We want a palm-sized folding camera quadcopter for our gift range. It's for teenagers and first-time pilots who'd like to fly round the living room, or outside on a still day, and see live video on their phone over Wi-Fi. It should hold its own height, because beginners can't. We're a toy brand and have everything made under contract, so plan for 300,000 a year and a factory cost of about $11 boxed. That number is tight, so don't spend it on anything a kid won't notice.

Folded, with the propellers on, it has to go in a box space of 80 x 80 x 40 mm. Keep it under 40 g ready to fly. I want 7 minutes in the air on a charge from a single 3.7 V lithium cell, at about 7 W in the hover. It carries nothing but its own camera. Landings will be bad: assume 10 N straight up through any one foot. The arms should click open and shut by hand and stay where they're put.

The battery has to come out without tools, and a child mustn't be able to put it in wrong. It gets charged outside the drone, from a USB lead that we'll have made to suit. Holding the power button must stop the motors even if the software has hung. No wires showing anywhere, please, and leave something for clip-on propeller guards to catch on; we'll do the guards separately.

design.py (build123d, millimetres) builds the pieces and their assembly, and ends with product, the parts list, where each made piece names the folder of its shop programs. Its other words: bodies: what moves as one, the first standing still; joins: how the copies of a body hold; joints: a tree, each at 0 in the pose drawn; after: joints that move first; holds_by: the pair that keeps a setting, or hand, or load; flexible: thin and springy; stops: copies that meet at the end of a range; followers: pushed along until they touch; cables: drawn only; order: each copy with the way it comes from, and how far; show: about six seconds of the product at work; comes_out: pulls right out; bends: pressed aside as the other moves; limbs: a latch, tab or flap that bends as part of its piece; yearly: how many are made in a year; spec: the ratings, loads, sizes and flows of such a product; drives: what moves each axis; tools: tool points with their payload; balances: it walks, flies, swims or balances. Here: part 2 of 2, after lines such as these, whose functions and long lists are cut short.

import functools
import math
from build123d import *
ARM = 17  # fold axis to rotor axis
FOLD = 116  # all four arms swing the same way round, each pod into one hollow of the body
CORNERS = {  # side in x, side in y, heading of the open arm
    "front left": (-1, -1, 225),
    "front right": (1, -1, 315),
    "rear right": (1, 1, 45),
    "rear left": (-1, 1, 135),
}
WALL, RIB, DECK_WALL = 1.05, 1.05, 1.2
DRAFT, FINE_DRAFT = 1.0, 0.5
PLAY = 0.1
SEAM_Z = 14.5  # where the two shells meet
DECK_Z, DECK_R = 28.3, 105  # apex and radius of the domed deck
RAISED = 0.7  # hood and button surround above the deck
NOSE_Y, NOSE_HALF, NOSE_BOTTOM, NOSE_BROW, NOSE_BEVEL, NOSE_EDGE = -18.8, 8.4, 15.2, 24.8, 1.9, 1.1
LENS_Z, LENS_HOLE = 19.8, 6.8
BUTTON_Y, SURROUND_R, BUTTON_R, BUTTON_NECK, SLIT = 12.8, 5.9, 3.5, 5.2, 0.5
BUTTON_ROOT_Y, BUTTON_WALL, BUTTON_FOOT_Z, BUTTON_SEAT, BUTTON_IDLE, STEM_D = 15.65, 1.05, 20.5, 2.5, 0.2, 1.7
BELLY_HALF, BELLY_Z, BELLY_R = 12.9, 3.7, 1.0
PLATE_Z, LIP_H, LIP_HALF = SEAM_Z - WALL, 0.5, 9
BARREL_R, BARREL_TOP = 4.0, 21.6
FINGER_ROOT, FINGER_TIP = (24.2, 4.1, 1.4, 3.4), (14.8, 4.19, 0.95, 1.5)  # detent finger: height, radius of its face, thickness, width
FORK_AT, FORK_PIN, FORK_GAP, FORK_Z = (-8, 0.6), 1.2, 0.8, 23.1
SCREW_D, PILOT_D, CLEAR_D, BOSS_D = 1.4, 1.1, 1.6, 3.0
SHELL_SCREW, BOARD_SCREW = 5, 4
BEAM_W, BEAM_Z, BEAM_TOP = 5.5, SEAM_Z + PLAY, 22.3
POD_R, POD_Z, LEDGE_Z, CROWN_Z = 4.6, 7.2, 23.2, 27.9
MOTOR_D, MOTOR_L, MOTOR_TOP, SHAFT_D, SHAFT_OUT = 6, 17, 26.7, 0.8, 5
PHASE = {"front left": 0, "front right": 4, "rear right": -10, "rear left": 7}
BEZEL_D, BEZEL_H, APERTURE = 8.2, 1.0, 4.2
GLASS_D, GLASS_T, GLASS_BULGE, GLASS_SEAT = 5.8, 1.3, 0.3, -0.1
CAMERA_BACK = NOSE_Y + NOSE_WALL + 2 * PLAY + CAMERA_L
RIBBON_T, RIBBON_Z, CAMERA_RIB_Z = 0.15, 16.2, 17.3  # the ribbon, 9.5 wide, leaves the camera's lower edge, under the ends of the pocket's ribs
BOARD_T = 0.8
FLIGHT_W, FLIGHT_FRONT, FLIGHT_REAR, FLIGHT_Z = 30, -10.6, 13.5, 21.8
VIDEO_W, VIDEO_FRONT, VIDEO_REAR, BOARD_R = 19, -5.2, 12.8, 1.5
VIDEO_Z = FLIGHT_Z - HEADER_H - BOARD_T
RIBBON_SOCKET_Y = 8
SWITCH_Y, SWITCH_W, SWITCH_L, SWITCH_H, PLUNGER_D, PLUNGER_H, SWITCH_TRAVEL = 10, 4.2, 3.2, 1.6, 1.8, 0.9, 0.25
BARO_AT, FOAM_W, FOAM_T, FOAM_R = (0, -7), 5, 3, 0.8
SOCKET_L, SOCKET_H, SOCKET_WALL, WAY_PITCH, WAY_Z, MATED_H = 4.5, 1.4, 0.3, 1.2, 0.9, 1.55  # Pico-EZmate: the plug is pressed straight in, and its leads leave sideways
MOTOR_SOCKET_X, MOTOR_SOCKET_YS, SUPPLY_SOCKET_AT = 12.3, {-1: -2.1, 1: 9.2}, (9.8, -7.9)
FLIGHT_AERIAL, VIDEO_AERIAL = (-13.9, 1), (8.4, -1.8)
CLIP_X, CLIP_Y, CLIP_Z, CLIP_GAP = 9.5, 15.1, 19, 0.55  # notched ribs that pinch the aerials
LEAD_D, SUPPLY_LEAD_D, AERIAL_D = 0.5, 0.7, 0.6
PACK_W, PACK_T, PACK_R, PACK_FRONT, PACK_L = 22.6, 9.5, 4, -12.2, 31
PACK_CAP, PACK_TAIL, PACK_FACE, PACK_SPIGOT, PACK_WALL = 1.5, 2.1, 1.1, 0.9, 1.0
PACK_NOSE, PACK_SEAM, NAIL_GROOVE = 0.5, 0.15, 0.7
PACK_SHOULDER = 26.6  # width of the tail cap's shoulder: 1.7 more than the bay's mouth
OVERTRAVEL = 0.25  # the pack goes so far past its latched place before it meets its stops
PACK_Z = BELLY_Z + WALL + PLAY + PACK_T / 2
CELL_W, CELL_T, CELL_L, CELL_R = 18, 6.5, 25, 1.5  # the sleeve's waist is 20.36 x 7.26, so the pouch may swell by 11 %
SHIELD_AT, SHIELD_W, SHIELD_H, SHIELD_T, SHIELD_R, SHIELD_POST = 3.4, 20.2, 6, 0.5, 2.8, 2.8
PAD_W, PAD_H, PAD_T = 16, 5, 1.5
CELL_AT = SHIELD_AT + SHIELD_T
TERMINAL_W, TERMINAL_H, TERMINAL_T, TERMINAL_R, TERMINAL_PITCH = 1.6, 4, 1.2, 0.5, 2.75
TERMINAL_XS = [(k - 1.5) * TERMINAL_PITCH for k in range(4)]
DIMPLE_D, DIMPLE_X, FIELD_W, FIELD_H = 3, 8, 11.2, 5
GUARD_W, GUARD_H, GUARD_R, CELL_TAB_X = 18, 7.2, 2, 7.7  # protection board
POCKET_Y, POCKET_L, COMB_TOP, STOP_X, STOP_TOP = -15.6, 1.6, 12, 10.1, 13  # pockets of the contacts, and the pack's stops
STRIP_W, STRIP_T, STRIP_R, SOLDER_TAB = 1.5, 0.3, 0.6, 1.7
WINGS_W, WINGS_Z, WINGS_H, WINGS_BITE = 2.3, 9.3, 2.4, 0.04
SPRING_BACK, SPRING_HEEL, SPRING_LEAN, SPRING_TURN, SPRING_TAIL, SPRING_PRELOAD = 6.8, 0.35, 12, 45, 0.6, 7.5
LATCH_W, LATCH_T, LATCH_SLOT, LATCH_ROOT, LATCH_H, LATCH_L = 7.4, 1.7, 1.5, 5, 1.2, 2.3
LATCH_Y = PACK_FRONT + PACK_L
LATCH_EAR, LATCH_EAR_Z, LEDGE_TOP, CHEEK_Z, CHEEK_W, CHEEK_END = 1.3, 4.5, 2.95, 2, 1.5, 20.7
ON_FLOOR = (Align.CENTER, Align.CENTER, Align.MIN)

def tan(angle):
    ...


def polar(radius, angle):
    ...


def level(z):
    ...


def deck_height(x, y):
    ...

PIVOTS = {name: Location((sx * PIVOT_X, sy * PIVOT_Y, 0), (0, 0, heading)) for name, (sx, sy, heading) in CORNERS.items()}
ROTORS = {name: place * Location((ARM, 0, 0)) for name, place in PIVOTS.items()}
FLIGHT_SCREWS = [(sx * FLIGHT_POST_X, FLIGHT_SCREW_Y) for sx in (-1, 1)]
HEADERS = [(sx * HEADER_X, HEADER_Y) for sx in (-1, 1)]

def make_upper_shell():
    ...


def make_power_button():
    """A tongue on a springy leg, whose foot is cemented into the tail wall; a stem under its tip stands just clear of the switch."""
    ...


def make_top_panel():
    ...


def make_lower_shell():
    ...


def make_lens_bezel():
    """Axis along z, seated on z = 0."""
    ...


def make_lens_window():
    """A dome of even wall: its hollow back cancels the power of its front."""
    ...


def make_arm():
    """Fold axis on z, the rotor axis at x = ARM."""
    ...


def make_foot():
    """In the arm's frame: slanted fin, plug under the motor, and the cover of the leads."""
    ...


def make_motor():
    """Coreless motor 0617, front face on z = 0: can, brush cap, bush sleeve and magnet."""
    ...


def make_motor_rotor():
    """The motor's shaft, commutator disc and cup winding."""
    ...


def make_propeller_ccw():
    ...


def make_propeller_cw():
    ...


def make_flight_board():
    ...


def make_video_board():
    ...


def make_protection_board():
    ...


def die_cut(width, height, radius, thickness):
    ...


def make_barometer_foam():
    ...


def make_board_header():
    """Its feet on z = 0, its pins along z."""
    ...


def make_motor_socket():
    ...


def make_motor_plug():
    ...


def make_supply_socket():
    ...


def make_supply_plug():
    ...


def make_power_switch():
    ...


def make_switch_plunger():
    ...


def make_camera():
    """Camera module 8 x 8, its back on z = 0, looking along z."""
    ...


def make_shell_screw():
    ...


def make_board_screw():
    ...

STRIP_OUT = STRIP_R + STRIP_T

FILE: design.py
SPRING_REACH = PACK_FRONT + PACK_FACE - TERMINAL_T - (POCKET_Y + 2 * STRIP_OUT + SPRING_HEEL)
CONTACT_RUN = ((SOLDER_TAB, 90), (SPRING_BACK, 90), (SPRING_HEEL, 90 - SPRING_LEAN), (SPRING_REACH / polar(1, SPRING_LEAN)[1], SPRING_TURN), (SPRING_TAIL, 0))
CONTACT_SHOULDER = BELLY_Z + WALL + STRIP_OUT + SPRING_BACK
CONTACT_WING = ((WINGS_W / 2 - 0.15, WINGS_Z), (WINGS_W / 2, WINGS_Z + 0.6), (WINGS_W / 2, WINGS_Z + WINGS_H))


def make_bay_contact():
    """A hairpin: the wings of its back are pressed into grooves in the pocket's ribs, and its lead is soldered to the open tab on top. Leg, bends and
    lower back all give, by 0.52 mm a newton: it presses on a terminal with 1.4 N, 0.74 mm from its free shape, and is strained 0.45 % when the pack meets its stops."""
    shoulder = Vector(POCKET_Y + STRIP_OUT, CONTACT_SHOULDER)
    with BuildPart() as contact:
        with BuildSketch(Plane.YZ):
            with BuildLine():
                for radius in (STRIP_OUT, STRIP_R):
                    heading, at = 180, shoulder + Vector(SOLDER_TAB, radius)
                    if radius == STRIP_R:
                        Line(at, at + Vector(polar(STRIP_T, heading - 90)))
                    for length, bend in CONTACT_RUN:
                        at = Line(at, at + Vector(polar(length, heading))) @ 1
                        if bend:
                            at = JernArc(at, polar(1, heading), radius, bend) @ 1
                            heading += bend
                Line(at, at + Vector(polar(STRIP_T, heading - 90)))
            make_face()
        extrude(amount=STRIP_W / 2, both=True)
        with BuildSketch(Plane.XZ.offset(-POCKET_Y)):
            Polygon(*CONTACT_WING, *[(-x, z) for x, z in reversed(CONTACT_WING)], align=None)
        extrude(amount=-STRIP_T)
    return contact.part


# ================================================================ Battery pack: its length along z, the contact face on z = 0
def pack_section(inset=0.0):
    with BuildSketch() as section:
        RectangleRounded(PACK_W - 2 * inset, PACK_T - 2 * inset, PACK_R - inset)
    return section.sketch


def make_pack_sleeve():
    """The same either way up, as are the terminals: plus, minus, minus, plus."""
    half = (PACK_L - PACK_CAP - PACK_TAIL) / 2
    with BuildPart() as sleeve:
        extrude(level(PACK_CAP) * pack_section(), 2 * half)
        extrude(level(PACK_CAP) * pack_section(PACK_WALL), half, taper=FINE_DRAFT, mode=Mode.SUBTRACT)
        extrude(level(PACK_L - PACK_TAIL) * pack_section(PACK_WALL), -half, taper=FINE_DRAFT, mode=Mode.SUBTRACT)
    return sleeve.part


def make_pack_contact_cap():
    """Its two posts, beside the protection board, locate it in the sleeve and carry the cell's shield above the board's parts."""
    with BuildPart() as cap:
        extrude(pack_section(), PACK_CAP)
        face = cap.faces().sort_by(Axis.Z)[0]
        chamfer(face.edges(), PACK_NOSE, PACK_NOSE / tan(30), reference=face)
        chamfer(cap.faces().sort_by(Axis.Z)[-1].edges(), PACK_SEAM)
        extrude(level(PACK_CAP) * pack_section(PACK_WALL + 0.04), PACK_SPIGOT)
        with BuildSketch(level(PACK_CAP)):
            add(pack_section(PACK_WALL + 0.04))
            Rectangle(PACK_W, SHIELD_POST, mode=Mode.INTERSECT)
        extrude(amount=SHIELD_AT - PACK_CAP)
        with BuildSketch(level(PACK_FACE)):  # seat of the protection board
            Rectangle(GUARD_W + 2 * PLAY, PACK_T)
            add(pack_section(PACK_WALL + 0.04), mode=Mode.INTERSECT)
        extrude(amount=SHIELD_AT, mode=Mode.SUBTRACT)
        with Locations(*[(x, 0) for x in TERMINAL_XS]):
            Box(TERMINAL_W + PLAY, TERMINAL_H + PLAY, PACK_FACE, align=ON_FLOOR, mode=Mode.SUBTRACT)
        with BuildSketch():
            RectangleRounded(FIELD_W, FIELD_H, TERMINAL_R)
            with GridLocations(2 * DIMPLE_X, 0, 2, 1):
                Circle(DIMPLE_D / 2)
        extrude(amount=0.1, mode=Mode.SUBTRACT)
    return cap.part


def make_pack_tail_cap():
    """Outer face on z = 0. Its shoulder stays outside the bay, so that the pack can't go in back to front.
    Behind it, a groove at each round end takes a fingernail."""
    with BuildPart() as cap:
        with BuildSketch():
            RectangleRounded(PACK_SHOULDER, PACK_T, PACK_R)
        extrude(amount=PACK_FACE)
        fillet(cap.faces().sort_by(Axis.Z)[0].edges(), 0.4)
        with BuildSketch(level(PACK_FACE)):
            RectangleRounded(PACK_W - 2 * NAIL_GROOVE, PACK_T, PACK_R)
        extrude(amount=PACK_TAIL - PACK_FACE)
        chamfer(cap.faces().sort_by(Axis.Z)[-1].edges(), PACK_SEAM)
        with BuildSketch(level(PACK_TAIL)):  # two lugs locate it in the sleeve, beside the cell
            add(pack_section(PACK_WALL + 0.04))
            Rectangle(CELL_W + 0.6, PACK_T, mode=Mode.SUBTRACT)
        extrude(amount=PACK_SPIGOT)
        with BuildSketch(level(PACK_FACE)):  # room for the pad and for a long cell
            RectangleRounded(CELL_W + 0.6, CELL_T + 0.7, CELL_R + 0.7)
        extrude(amount=PACK_TAIL - PACK_FACE, mode=Mode.SUBTRACT)
    return cap.part


def make_cell_shield():
    """Insulating plate between the pouch and the protection board."""
    return die_cut(SHIELD_W, SHIELD_H, SHIELD_R, SHIELD_T)


def make_cell_pad():
    """Foam, squeezed by a third: it keeps the cell on its shield, and takes up the cell's tolerance in length.."""
    return die_cut(PAD_W, PAD_H, FOAM_R, PAD_T)


def make_pack_terminal():
    with BuildPart() as terminal:
        with BuildSketch():
            RectangleRounded(TERMINAL_W, TERMINAL_H, TERMINAL_R)
        extrude(amount=TERMINAL_T)
    return terminal.part


def make_cell():
    with BuildPart() as cell:
        with BuildSketch():
            RectangleRounded(CELL_W, CELL_T, CELL_R)
        extrude(amount=CELL_L)
        fillet(cell.edges().group_by(Axis.Z)[0] + cell.edges().group_by(Axis.Z)[-1], 0.5)
    return cell.part


# ================================================================ Assembly
PACK = Location((0, PACK_FRONT, PACK_Z), (-90, 0, 0))
NOSE = Location((0, NOSE_Y, LENS_Z), (90, 0, 0))
SWITCH = Location((0, SWITCH_Y, FLIGHT_Z + BOARD_T))
HEAD_DOWN = Rotation(180, 0, 0)
CLOCKWISE = ("front right", "rear left")
MOTORS = {name: place * Location((0, 0, MOTOR_TOP)) for name, place in ROTORS.items()}
UNDER_FLIGHT = Location((0, 0, FLIGHT_Z), (0, 180, 0))
MOTOR_SOCKETS = {name: Location((sx * MOTOR_SOCKET_X, MOTOR_SOCKET_YS[sy], 0), (0, 0, 90 * sx)) * UNDER_FLIGHT for name, (sx, sy, _) in CORNERS.items()}
SUPPLY_SOCKET = Location(SUPPLY_SOCKET_AT) * UNDER_FLIGHT

if __name__ == "__main__":
    arm, foot, motor, rotor = make_arm(), make_foot(), make_motor(), make_motor_rotor()
    contact, terminal, shell_screw, board_screw = make_bay_contact(), make_pack_terminal(), make_shell_screw(), make_board_screw()
    header, motor_socket, motor_plug = make_board_header(), make_motor_socket(), make_motor_plug()
    assembly = Compound(children=[
        Location() * make_upper_shell(),  # Upper shell-1
        Location() * make_lower_shell(),  # Lower shell-1
        Location() * make_top_panel(),  # Top panel-1
        Location() * make_power_button(),  # Power button-1
        NOSE * make_lens_bezel(),  # Lens bezel-1
        NOSE * Location((0, 0, GLASS_SEAT)) * make_lens_window(),  # Lens window-1
        NOSE * Location((0, 0, NOSE_Y - CAMERA_BACK)) * make_camera(),  # Camera-1
        Location((0, 0, FLIGHT_Z)) * make_flight_board(),  # Flight board-1
        Location((*BARO_AT, FLIGHT_Z + BOARD_T)) * make_barometer_foam(),  # Barometer foam-1
        SWITCH * make_power_switch(),  # Power switch-1
        SWITCH * make_switch_plunger(),  # Switch plunger-1
        Location((0, 0, VIDEO_Z)) * make_video_board(),  # Video board-1
        *[Location(at) * UNDER_FLIGHT * header for at in HEADERS],  # Board header
        *[place * motor_socket for place in MOTOR_SOCKETS.values()],  # Motor socket
        *[place * motor_plug for place in MOTOR_SOCKETS.values()],  # Motor plug
        SUPPLY_SOCKET * make_supply_socket(),  # Supply socket-1
        SUPPLY_SOCKET * make_supply_plug(),  # Supply plug-1
        *[Location((x, 0, 0)) * contact for x in TERMINAL_XS],  # Bay contact
        *[place * Location((0, 0, PLATE_Z)) * HEAD_DOWN * shell_screw for place in PIVOTS.values()],  # Shell screw
        *[Location((x, y, FLIGHT_Z)) * HEAD_DOWN * board_screw for x, y in FLIGHT_SCREWS],  # Board screw
        *[place * arm for place in PIVOTS.values()],  # Arm
        *[place * foot for place in PIVOTS.values()],  # Foot
        *[place * motor for place in MOTORS.values()],  # Motor
        *[place * rotor for place in MOTORS.values()],  # Motor rotor
        *[ROTORS[name] * Rotation(0, 0, PHASE[name]) * make_propeller_ccw() for name in CORNERS if name not in CLOCKWISE],  # Propeller CCW
        *[ROTORS[name] * Rotation(0, 0, PHASE[name]) * make_propeller_cw() for name in CLOCKWISE],  # Propeller CW
        PACK * make_pack_sleeve(),  # Pack sleeve-1
        PACK * make_pack_contact_cap(),  # Pack contact cap-1
        PACK * Location((0, 0, PACK_L), (0, 180, 0)) * make_pack_tail_cap(),  # Pack tail cap-1
        PACK * Location((0, 0, PACK_FACE)) * make_protection_board(),  # Protection board-1
        *[PACK * Location((x, 0, PACK_FACE - TERMINAL_T)) * terminal for x in TERMINAL_XS],  # Pack terminal
        PACK * Location((0, 0, CELL_AT)) * make_cell(),  # Cell-1
        PACK * Location((0, 0, SHIELD_AT)) * make_cell_shield(),  # Cell shield-1
        PACK * Location((0, 0, PACK_L - PACK_FACE - PAD_T)) * make_cell_pad(),  # Cell pad-1
    ])


# ================================================================ Product
def point(place, *at):
    return [round(v, 3) for v in (place * Location(at)).position]


def way(place, *along):
    return [round(v, 3) for v in Vector(along).rotate(Axis.Z, place.orientation.Z).normalized()]


def plug_way(place, ways, k):
    """Where the lead of pin k + 1 leaves its plug."""
    return point(place, (k - (ways - 1) / 2) * WAY_PITCH, SOCKET_WALL - SOCKET_L / 2, WAY_Z)


def motor_lead(corner, pole):
    """From the brush cap round the foot, up the pod, along the beam, over the barrel, past the detent finger and through the fork;
    then down the flank, in a loop that lets the plug hang clear while the flight board goes in."""
    place, link, (sx, sy, _) = PIVOTS[corner], f"arm {corner}", CORNERS[corner]
    outer = pole == (sx == sy)
    side, radius, rise = (0.3, 3.7, ARM - 3.7) if outer else (-0.3, 3.15, ARM - 3.7)
    run = [
        ((ARM + 0.3, 3 * side, MOTOR_TOP - MOTOR_L), (0, 0, -1)),
        ((ARM - 1.7, side, POD_Z - 0.6), (-1, 0, 0)),
        ((rise, side, POD_Z + 1.6), (0, 0, 1)),
        ((rise, side, BEAM_Z + 1.2), (0, 0, 1)),
        ((rise - 2.2, side, BEAM_Z + 3.4), (-1, 0, 0)),
        ((radius + 2.4, side - 0.6, BEAM_Z + 3.4), (-1, -0.1, 0)),
        ((radius + 0.1, side - 0.6, BARREL_TOP - 1.3), (0, 0.35, 1)),
        ((*polar(radius, 55), BARREL_TOP + 0.35), (*polar(1, 145), 0.1)),
    ]
    through = [[link, point(place, *at), way(place, *along)] for at, along in run]
    end, flank = plug_way(MOTOR_SOCKETS[corner], 2, pole), sx * (FLIGHT_W / 2 + 1 + 0.6 * pole)
    through += [["frame", *step] for step in (
        (point(place, -FINGER_ROOT[1] - 0.7, FINGER_ROOT[3] / 2 + 0.35, BARREL_TOP + 0.9 + side), way(place, -1, -0.25, 0.2)),
        (point(place, FORK_AT[0], FORK_AT[1], FORK_Z + 0.7 + side), way(place, -1, 0, 0.2)),
        ([sx * (FLIGHT_W / 2 - 1.2), sy * (10.2 + 0.3 * sy), FORK_Z + 1 + side], [0.5 * sx, -sy, 0]),
        ([flank, end[1] - 4, FLIGHT_Z - 1], [0, 0, -1]),
        ([flank, end[1] - 2, FLIGHT_Z - 4.2], [0, 1, 0]),
        ([flank, end[1], FLIGHT_Z - 2.6], [0, 0, 1]),
        (end, [-sx, 0, 0]))]
    return {"d": LEAD_D, "finish": "black plastic", "through": through}


def supply_lead(k):
    """From the tab of a bay contact, under the camera, to the supply plug. The loop in the right flank makes it 37 mm long at
    least, so that the plug is pressed in while the lower shell stands open like a book."""
    pin, lane, tab = (2, 0, 1, 3)[k], POCKET_Y + STRIP_OUT + 0.3 + k % 2, CONTACT_SHOULDER + STRIP_OUT + SUPPLY_LEAD_D / 2
    (x, y, z), bend, layer = plug_way(SUPPLY_SOCKET, 4, pin), 3.1 * SUPPLY_LEAD_D, 0.9 * (k < 2)
    low, turn = SEAM_Z + RIB + 0.45, y + 4 + k
    return {"d": SUPPLY_LEAD_D, "finish": "black plastic", "through": [["frame", *step] for step in (
        ([TERMINAL_XS[k], lane, tab], [1, 0, 0]),
        ([TERMINAL_XS[k] + 3.5, lane, tab + layer + 0.2], [1, 0, 0.1]),
        ([SUPPLY_SOCKET_AT[0] + 0.5, lane, SEAM_Z + 0.3 + layer], [1, 0, 0.2]),
        ([x + 2 * bend, y - 0.3, low], [0, 1, 0]),
        ([x + 2 * bend, turn, low], [0, 1, 0]),
        ([x + bend, turn + bend, low + 0.6], [-1, 0, 0.3]),
        ([x, turn, low + 1.3], [0, -1, 0]),
        ([x, y, z - 2 * bend], [0, -1, 0]),
        ([x, y - bend, z - bend], [0, 0, 1]),
        ([x, y, z], [0, 1, 0]))]}


def aerial(*run):
    """A quarter wave of wire, 31 mm."""
    return {"d": AERIAL_D, "finish": "black plastic", "through": [["frame", list(at), list(along)] for at, along in run]}


def cell_tab(x):
    """Soldered flat on its pad while the board lies beside the cell, then folded over the shield's edge."""
    edge = SHIELD_H / 2 + 0.15
    run = (((0, PACK_FACE + BOARD_T), (0, 0.3, -1)), ((edge, SHIELD_AT - 0.2), (0, 1, 0)), ((edge - 0.1, CELL_AT + 0.3), (0, 1, 0.2)))
    return {"d": 0.1, "finish": "nickel", "through": [["pack", point(PACK, x, *at), list(along)] for at, along in run]}


# The control aerial lies round the front left corner and the Wi-Fi aerial round the rear right one, each in its clip, their tips 32 mm apart
FLIGHT_WIRE = aerial(((*FLIGHT_AERIAL, FLIGHT_Z), (0, 0, -1)), ((-14.4, -2.5, 16), (0, -1, 0)), ((-14.4, -10, 16.2), (0.2, -1, 0.2)),
                     ((-CLIP_X, -CLIP_Y, CLIP_Z), (1, 0, 0)), ((-6.5, -CLIP_Y, CLIP_Z + 5.8), (0, 0, 1)))
VIDEO_WIRE = aerial(((*VIDEO_AERIAL, VIDEO_Z), (0, 0, -1)), ((10.5, -0.6, 16.5), (1, 0.6, 0)), ((14.4, 5, 16.8), (0, 1, 0.1)), ((14, 10.8, 17.8), (-0.3, 1, 0.2)),
                    ((CLIP_X, CLIP_Y, CLIP_Z), (-1, 0, 0)), ((1.8, CLIP_Y, CLIP_Z), (-1, 0, 0)))
# The ribbon's socket faces the nose, on the open side of the video board; the hump gives the 3.5 mm that it takes to push the ribbon in
RIBBON = {"d": RIBBON_T, "finish": "#b8741a plastic", "through": [["frame", [0, y, z], [0, *along]] for y, z, along in (
    (CAMERA_BACK, RIBBON_Z, (1, 0)), (-9.8, 18, (0, 1)), (-8.5, 20, (1, 0)), (-7.2, 18.6, (0, -1)), (VIDEO_FRONT - 0.3, VIDEO_Z - 1, (1, 0)), (RIBBON_SOCKET_Y - 1, VIDEO_Z - 0.8, (1, 0)))]}

NUMBER = {name: k for k, name in enumerate(CORNERS, 1)}
PROPELLER = {"front left": "Propeller CCW-1", "front right": "Propeller CW-1", "rear right": "Propeller CCW-2", "rear left": "Propeller CW-2"}
PARKED = {name: 90 + (PHASE[name] if name in CLOCKWISE else -PHASE[name]) for name in CORNERS}  # blades along the arm, for folding
DETENT_LIFT, LATCH_LIFT, BUTTON_PRESS = 4.5, 6, 4.5  # degrees that the springy parts give
FOUR = range(1, 5)
PLUGS = {**{f"Motor plug-{k}": f"Motor socket-{k}" for k in FOUR}, "Supply plug-1": "Supply socket-1"}
UP, DOWN, FORE, AFT = [0, 0, 1], [0, 0, -1], [0, -1, 0], [0, 1, 0]
MOTOR_NAME = "coreless brushed DC motor 0617, 3.7 V, 1.25 A, 0.8 mm shaft, black leads"
SWITCH_NAME = "tact switch 4.2 x 3.2 x 2.5, 1.6 N, 50 mA"
GREY, DARK, BLACK = "#4a4b4e plastic", "#38393b plastic", "#252527 plastic"


def detent_limb(corner):
    z, face, thick, _ = FINGER_ROOT
    x, y, _ = root = point(PIVOTS[corner], -face - thick / 2, 0, z - 0.5)
    return {"name": f"detent {corner}", "of": "Upper shell-1", "box": [[x - 1.65, y - 1.65, SEAM_Z], [x + 1.65, y + 1.65, root[2]]],
            "at": root, "axis": way(PIVOTS[corner], 0, 1, 0), "range": [0, DETENT_LIFT]}


def each(kind, value):
    return {f"{kind} {name}": value for name in CORNERS}


product = {
    "name": "Folding mini camera quadcopter",
    "yearly": 300000,
    "pieces": {
        "Upper shell": {"folder": "upper_shell", "material": "ABS", "finish": DARK},
        "Lower shell": {"folder": "lower_shell", "material": "ABS", "finish": BLACK},
        "Top panel": {"folder": "top_panel", "material": "ABS", "finish": GREY},
        "Power button": {"folder": "power_button", "material": "ABS", "finish": DARK},
        "Lens bezel": {"folder": "lens_bezel", "material": "ABS", "finish": BLACK},
        "Lens window": {"folder": "lens_window", "material": "acrylic", "finish": "clear"},
        "Arm": {"folder": "arm", "material": "ABS", "finish": BLACK},
        "Foot": {"folder": "foot", "material": "ABS", "finish": BLACK},
        "Propeller CCW": {"folder": "propeller_ccw", "material": "PP", "finish": GREY},
        "Propeller CW": {"folder": "propeller_cw", "material": "PP", "finish": GREY},
        "Flight board": {"folder": "flight_board", "material": "FR4", "finish": "green"},
        "Video board": {"folder": "video_board", "material": "FR4", "finish": "green"},
        "Protection board": {"folder": "protection_board", "material": "FR4", "finish": "green"},
        "Barometer foam": {"folder": "barometer_foam", "material": "foam", "finish": "black foam"},
        "Bay contact": {"folder": "bay_contact", "material": "phosphor bronze", "finish": "gold", "flexible": True},
        "Pack sleeve": {"folder": "pack_sleeve", "material": "ABS", "finish": "#4a5256 plastic"},
        "Pack contact cap": {"folder": "pack_contact_cap", "material": "ABS", "finish": BLACK},
        "Pack tail cap": {"folder": "pack_tail_cap", "material": "ABS", "finish": BLACK},
        "Cell shield": {"folder": "cell_shield", "material": "PET", "finish": "black plastic"},
        "Cell pad": {"folder": "cell_pad", "material": "foam", "finish": "black foam"},
        "Pack terminal": {"folder": "pack_terminal", "material": "brass C260", "finish": "gold"},
        "Motor": {"bought": MOTOR_NAME, "finish": "chrome", "material": "steel", "grams": 1.55},
        "Motor rotor": {"bought": MOTOR_NAME, "finish": "copper", "material": "steel", "grams": 0.35},
        "Camera": {"bought": "camera module 8 x 8, 0.3 MP, 70 degree lens, 2.8 V, 18-way ribbon of 0.5 pitch", "finish": "black plastic", "material": "plastic", "grams": 0.4},
        "Cell": {"bought": "lithium polymer pouch cell 651825, 3.7 V 220 mAh 30C, 60C in bursts", "finish": "aluminium", "material": "aluminium", "grams": 5.9},
        "Power switch": {"bought": SWITCH_NAME, "finish": "stainless steel", "material": "plastic", "grams": 0.04},
        "Switch plunger": {"bought": SWITCH_NAME, "finish": "black plastic", "material": "plastic", "grams": 0.01},
        "Board header": {"bought": "pin header 1 x 4, 1.27 pitch, 2.5 high, surface-mount feet, 1 A a way", "finish": "black plastic", "material": "plastic", "grams": 0.06},
        "Motor socket": {"bought": "2-way socket Pico-EZmate, 1.2 pitch, 3 A a way", "finish": "black plastic", "material": "plastic", "grams": 0.03},
        "Motor plug": {"bought": "2-way keyed plug Pico-EZmate, 1.2 pitch, 3 A a way", "finish": "white plastic", "material": "plastic", "grams": 0.02},
        "Supply socket": {"bought": "4-way socket Pico-EZmate, 1.2 pitch, 3 A a way, 6 A a pole", "finish": "black plastic", "material": "plastic", "grams": 0.05},
        "Supply plug": {"bought": "4-way keyed plug Pico-EZmate, 1.2 pitch, 3 A a way, 6 A a pole", "finish": "white plastic", "material": "plastic", "grams": 0.04},
        "Shell screw": {"bought": f"TAPPING {SCREW_D}x{SHELL_SCREW}"},
        "Board screw": {"bought": f"TAPPING {SCREW_D}x{BOARD_SCREW}"},
    },
    "bodies": {
        "frame": ["Upper shell-1", "Lower shell-1"],
        **{f"arm {name}": [f"Arm-{k}", f"Foot-{k}", f"Motor-{k}"] for name, k in NUMBER.items()},
        **{f"propeller {name}": [f"Motor rotor-{k}", PROPELLER[name]] for name, k in NUMBER.items()},
        "pack": ["Pack sleeve-1", "Pack contact cap-1", "Pack tail cap-1", "Protection board-1", "Cell-1", "Cell shield-1", "Cell pad-1", *(f"Pack terminal-{k}" for k in FOUR)],
        "plunger": ["Switch plunger-1"],
    },
    "joins": [
        ["Top panel-1", "Upper shell-1", "glue"],
        ["Power button-1", "Upper shell-1", "glue"],
        ["Lens bezel-1", "Upper shell-1", "glue"],
        ["Lens window-1", "Lens bezel-1", "glue"],
        ["Camera-1", "Upper shell-1", "glue"],
        ["Barometer foam-1", "Flight board-1", "glue"],  # self-adhesive round the sensor's port
        ["Power switch-1", "Flight board-1", "solder"],
        *([f"Board header-{k}", board_name, "solder"] for k in (1, 2) for board_name in ("Flight board-1", "Video board-1")),
        *([name, "Flight board-1", "solder"] for name in PLUGS.values()),
        *([*pair, "press"] for pair in PLUGS.items()),
        *([f"Bay contact-{k}", "Lower shell-1", "press"] for k in FOUR),
        *([f"Motor-{k}", f"Arm-{k}", "press"] for k in FOUR),
        *([f"Foot-{k}", f"Arm-{k}", "snap"] for k in FOUR),
        *([PROPELLER[name], f"Motor rotor-{k}", "press"] for name, k in NUMBER.items()),
        *([f"Pack terminal-{k}", "Protection board-1", "solder"] for k in FOUR),
        ["Protection board-1", "Pack contact cap-1", "glue"],
        ["Pack contact cap-1", "Pack sleeve-1", "weld"],  # both caps by ultrasound
        ["Pack tail cap-1", "Pack sleeve-1", "weld"],
        ["Cell shield-1", "Cell-1", "glue"],  # shield and pad are self-adhesive
        ["Cell pad-1", "Pack tail cap-1", "glue"],
    ],
    "joints": [
        *({"name": f"fold {name}", "type": "hinge", "on": "frame", "moves": f"arm {name}", "at": point(PIVOTS[name], 0, 0, BEAM_Z), "axis": UP, "range": [0, FOLD],
           "after": {f"rotor {other}": PARKED[other] for other in CORNERS}, "holds_by": [f"detent {name}", f"Arm-{k}"]} for name, k in NUMBER.items()),
        *({"name": f"rotor {name}", "type": "hinge", "on": f"arm {name}", "moves": f"propeller {name}", "at": point(MOTORS[name], 0, 0, 0), "axis": DOWN if name in CLOCKWISE else UP} for name in CORNERS),
        {"name": "battery", "type": "slide", "on": "frame", "moves": "pack", "at": [0, PACK_FRONT, PACK_Z], "axis": AFT, "range": [-OVERTRAVEL, PACK_L], "comes_out": True,
         "after": {"pack latch": LATCH_LIFT}, "holds_by": ["pack latch", "Pack tail cap-1"]},
        {"name": "switch", "type": "slide", "on": "frame", "moves": "plunger", "at": point(SWITCH, 0, 0, SWITCH_H), "axis": DOWN, "range": [0, SWITCH_TRAVEL]},
    ],
    "stops": [
        *({"joint": f"fold {name}", "at": at, "between": [f"Arm-{k}", "Upper shell-1"]} for name, k in NUMBER.items() for at in (0, FOLD)),
        {"joint": "battery", "at": -OVERTRAVEL, "between": ["Pack contact cap-1", "Lower shell-1"]},
        {"joint": "switch", "at": SWITCH_TRAVEL, "between": ["Switch plunger-1", "Power switch-1"]},
    ],

    "limbs": [
        *map(detent_limb, CORNERS),
        {"name": "pack latch", "of": "Lower shell-1",
         "box": [[-LATCH_W / 2 - LATCH_EAR - PLAY, LATCH_ROOT + 0.8, LEDGE_TOP + 0.05], [LATCH_W / 2 + LATCH_EAR + PLAY, LATCH_Y + LATCH_L + 0.2, BELLY_Z + WALL + LATCH_H + 0.2]],
         "at": [0, LATCH_ROOT + 0.8, BELLY_Z + WALL - LATCH_T / 2], "axis": [-1, 0, 0], "range": [0, LATCH_LIFT]},
        {"name": "power button", "of": "Power button-1", "box": [[-BUTTON_R - 1, BUTTON_Y - BUTTON_R - 1, BUTTON_FOOT_Z], [BUTTON_R + 1, BUTTON_ROOT_Y - 0.05, DECK_Z + 1]],
         "at": [0, BUTTON_ROOT_Y, round(deck_height(0, BUTTON_ROOT_Y) + RAISED - BUTTON_WALL / 2, 2)], "axis": [1, 0, 0], "range": [0, BUTTON_PRESS], "after": {"switch": SWITCH_TRAVEL}},
    ],
    "followers": [{"joint": f"detent {name}", "between": [f"detent {name}", f"Arm-{k}"], "toward": -1} for name, k in NUMBER.items()],
    "bends": [[f"Bay contact-{k}", f"Pack terminal-{k}"] for k in FOUR],
    "drives": [{"joint": f"rotor {name}", "by": [f"Motor-{k}", f"Motor rotor-{k}"], "rated": 0.00075, "peak": 0.002, "speed": 180000, "brake": False} for name, k in NUMBER.items()],
    "tools": [{"on": "Lens window-1", "at": [0, NOSE_Y - BEZEL_H, LENS_Z], "payload_kg": 0}],
    "balances": True,
    # Rails: VBAT 3.0 to 4.2 V, 5.4 A at full throttle: cell tabs, protection board, and for each pole two terminals, two bay contacts, two leads and two ways of the supply plug (flight board J1).
    #   2.8 V, 60 mA: flight board U5, for processor, radio, inertial sensor and barometer; the power switch feeds only its enable pin, and the processor holds it on.
    #   3.3 V, 300 mA: the flight board's buck-boost converter U7, good down to a cell of 2.4 V, feeds the video board by the headers; there U3 makes 2.8 V, 30 mA, for the camera on its ribbon.
    # Each motor, 1.25 A, 3.3 A stalled: its plug (J2 to J5) takes one lead to VBAT and one to its own low-side MOSFET (Q1 to Q4), with a flywheel diode, a gate pull-down and a current trip in hardware.
    # Overload: the flight board measures the current (R10, U6), keeps it under 6 A by the pulse width, and stops the motors if one is blocked. If it fails to, each motor's trip shuts its MOSFET. Behind that the pack
    #   cuts itself off at 10 A, and its thermistor lowers this to 7 A at 60 C and 4 A at 80 C. Without the trips, four stalled motors would draw 9 A from the sagging cell, which bears 13 A in bursts,
    #   until the thermistor has warmed, about 8 s later.
    # Radios: the flight board's QUIET line holds the Wi-Fi back while a control packet is due; the video board's serial line comes back through a divider (R1, R5). No brakes, encoders or fans.
    # The pack is charged outside, on its own USB lead, through the same terminals.
    # Stop: held for 2 s, the button turns on Q5, which drops the 2.8 V rail whatever the processor does, and the pull-downs shut all four MOSFETs.
    "cables": [  # leads and aerials are all black, like the arms; only their hidden ends bear colour marks
        *(motor_lead(name, pole) for name in CORNERS for pole in (0, 1)),
        *map(cell_tab, (0.4 - CELL_TAB_X, CELL_TAB_X - 0.4)),
        *map(supply_lead, range(4)),
        FLIGHT_WIRE,
        VIDEO_WIRE,
        RIBBON,
    ],
    "order": [
        {"put": ["Upper shell-1"]},
        {"put": ["Top panel-1"], "from": UP, "travel": 8},
        {"put": ["Power button-1"], "from": UP, "travel": 8},
        {"put": ["Lens bezel-1"], "from": FORE, "travel": 6},
        {"put": ["Lens window-1"], "from": FORE, "travel": 6},
        {"put": ["Camera-1"], "from": DOWN, "travel": 15},
        *(step for name, k in NUMBER.items() for step in (
            {"group": f"{name} arm", "steps": [
                {"put": [f"Arm-{k}"]},
                {"put": [f"Motor-{k}", f"Motor rotor-{k}"], "from": DOWN, "travel": 26},
                {"put": [f"Foot-{k}"], "from": DOWN, "travel": 10}]},
            {"put": [f"@{name} arm"], "from": DOWN, "travel": 20})),
        {"group": "flight controller", "steps": [
            {"put": ["Flight board-1"]},
            {"put": ["Power switch-1", "Switch plunger-1"], "from": UP, "travel": 6},
            {"put": list(PLUGS.values()), "from": DOWN, "travel": 6},
            {"put": ["Board header-1", "Board header-2"], "from": DOWN, "travel": 6},
            {"put": ["Video board-1"], "from": DOWN, "travel": 6},
            {"put": ["Barometer foam-1"], "from": UP, "travel": 6}]},
        {"put": ["@flight controller"], "from": DOWN, "travel": 15},
        {"put": ["Board screw-1", "Board screw-2"], "from": DOWN, "travel": 15},
        {"put": [f"Motor plug-{k}" for k in FOUR], "from": DOWN, "travel": 8},  # then the ribbon is locked in its socket and the aerials are pressed into their clips
        {"group": "belly", "steps": [
            {"put": ["Lower shell-1"]},
            {"put": [f"Bay contact-{k}" for k in FOUR], "from": UP, "travel": 15}]},  # with their leads and plug already on them
        {"put": ["Supply plug-1"], "from": DOWN, "travel": 8},
        {"put": ["@belly"], "from": DOWN, "travel": 24},
        {"put": [f"Shell screw-{k}" for k in FOUR], "from": DOWN, "travel": 20},
        {"put": list(PROPELLER.values()), "from": UP, "travel": 8},
        {"group": "battery pack", "steps": [
            {"put": ["Protection board-1"]},
            {"put": [f"Pack terminal-{k}" for k in FOUR], "from": FORE, "travel": 4},
            {"put": ["Pack contact cap-1"], "from": FORE, "travel": 6},
            {"group": "wrapped cell", "steps": [{"put": ["Cell-1"]}, {"put": ["Cell shield-1"], "from": FORE, "travel": 4}]},
            {"put": ["@wrapped cell"], "from": AFT, "travel": 6},
            {"put": ["Pack sleeve-1"], "from": AFT, "travel": 30},
            {"group": "tail", "steps": [{"put": ["Pack tail cap-1"]}, {"put": ["Cell pad-1"], "from": FORE, "travel": 4}]},
            {"put": ["@tail"], "from": AFT, "travel": 6}]},
        {"put": ["@battery pack"], "from": AFT, "travel": PACK_L + 10},
    ],
    "show": [
        {"move": {"power button": BUTTON_PRESS, "switch": SWITCH_TRAVEL}, "seconds": 0.3},
        {"move": {"power button": 0, "switch": 0}, "light": True, "seconds": 0.3},
        {"move": {f"rotor {name}": 1440 + PARKED[name] for name in CORNERS}, "seconds": 2.6, "steady": True},
        {"move": each("fold", FOLD), "seconds": 1.5},
        {"move": each("fold", 0), "seconds": 1.5},
    ],
    # At 30,000 rpm a propeller takes 0.75 N mm and lifts 0.17 N: twice the weight in all. Hover is 22,000 rpm and 1.9 A, so 220 mAh last about 7 minutes if fully drained, and 6.3 with a 10 % reserve.
    "spec": {"grams": 34, "volts": 3.7, "watts": 7, "run_hours": 0.12, "size": [None, None, 33],
             "loads": [*({"on": f"Arm-{k}", "newtons": 0.17, "way": UP, "at": point(MOTORS[name], 0, 0, 0)} for name, k in NUMBER.items()),  # thrust
                       *({"on": f"Foot-{k}", "newtons": 10, "way": UP, "at": point(PIVOTS[name], ARM - 3, 0, 0)} for name, k in NUMBER.items())]},  # a hard landing
}
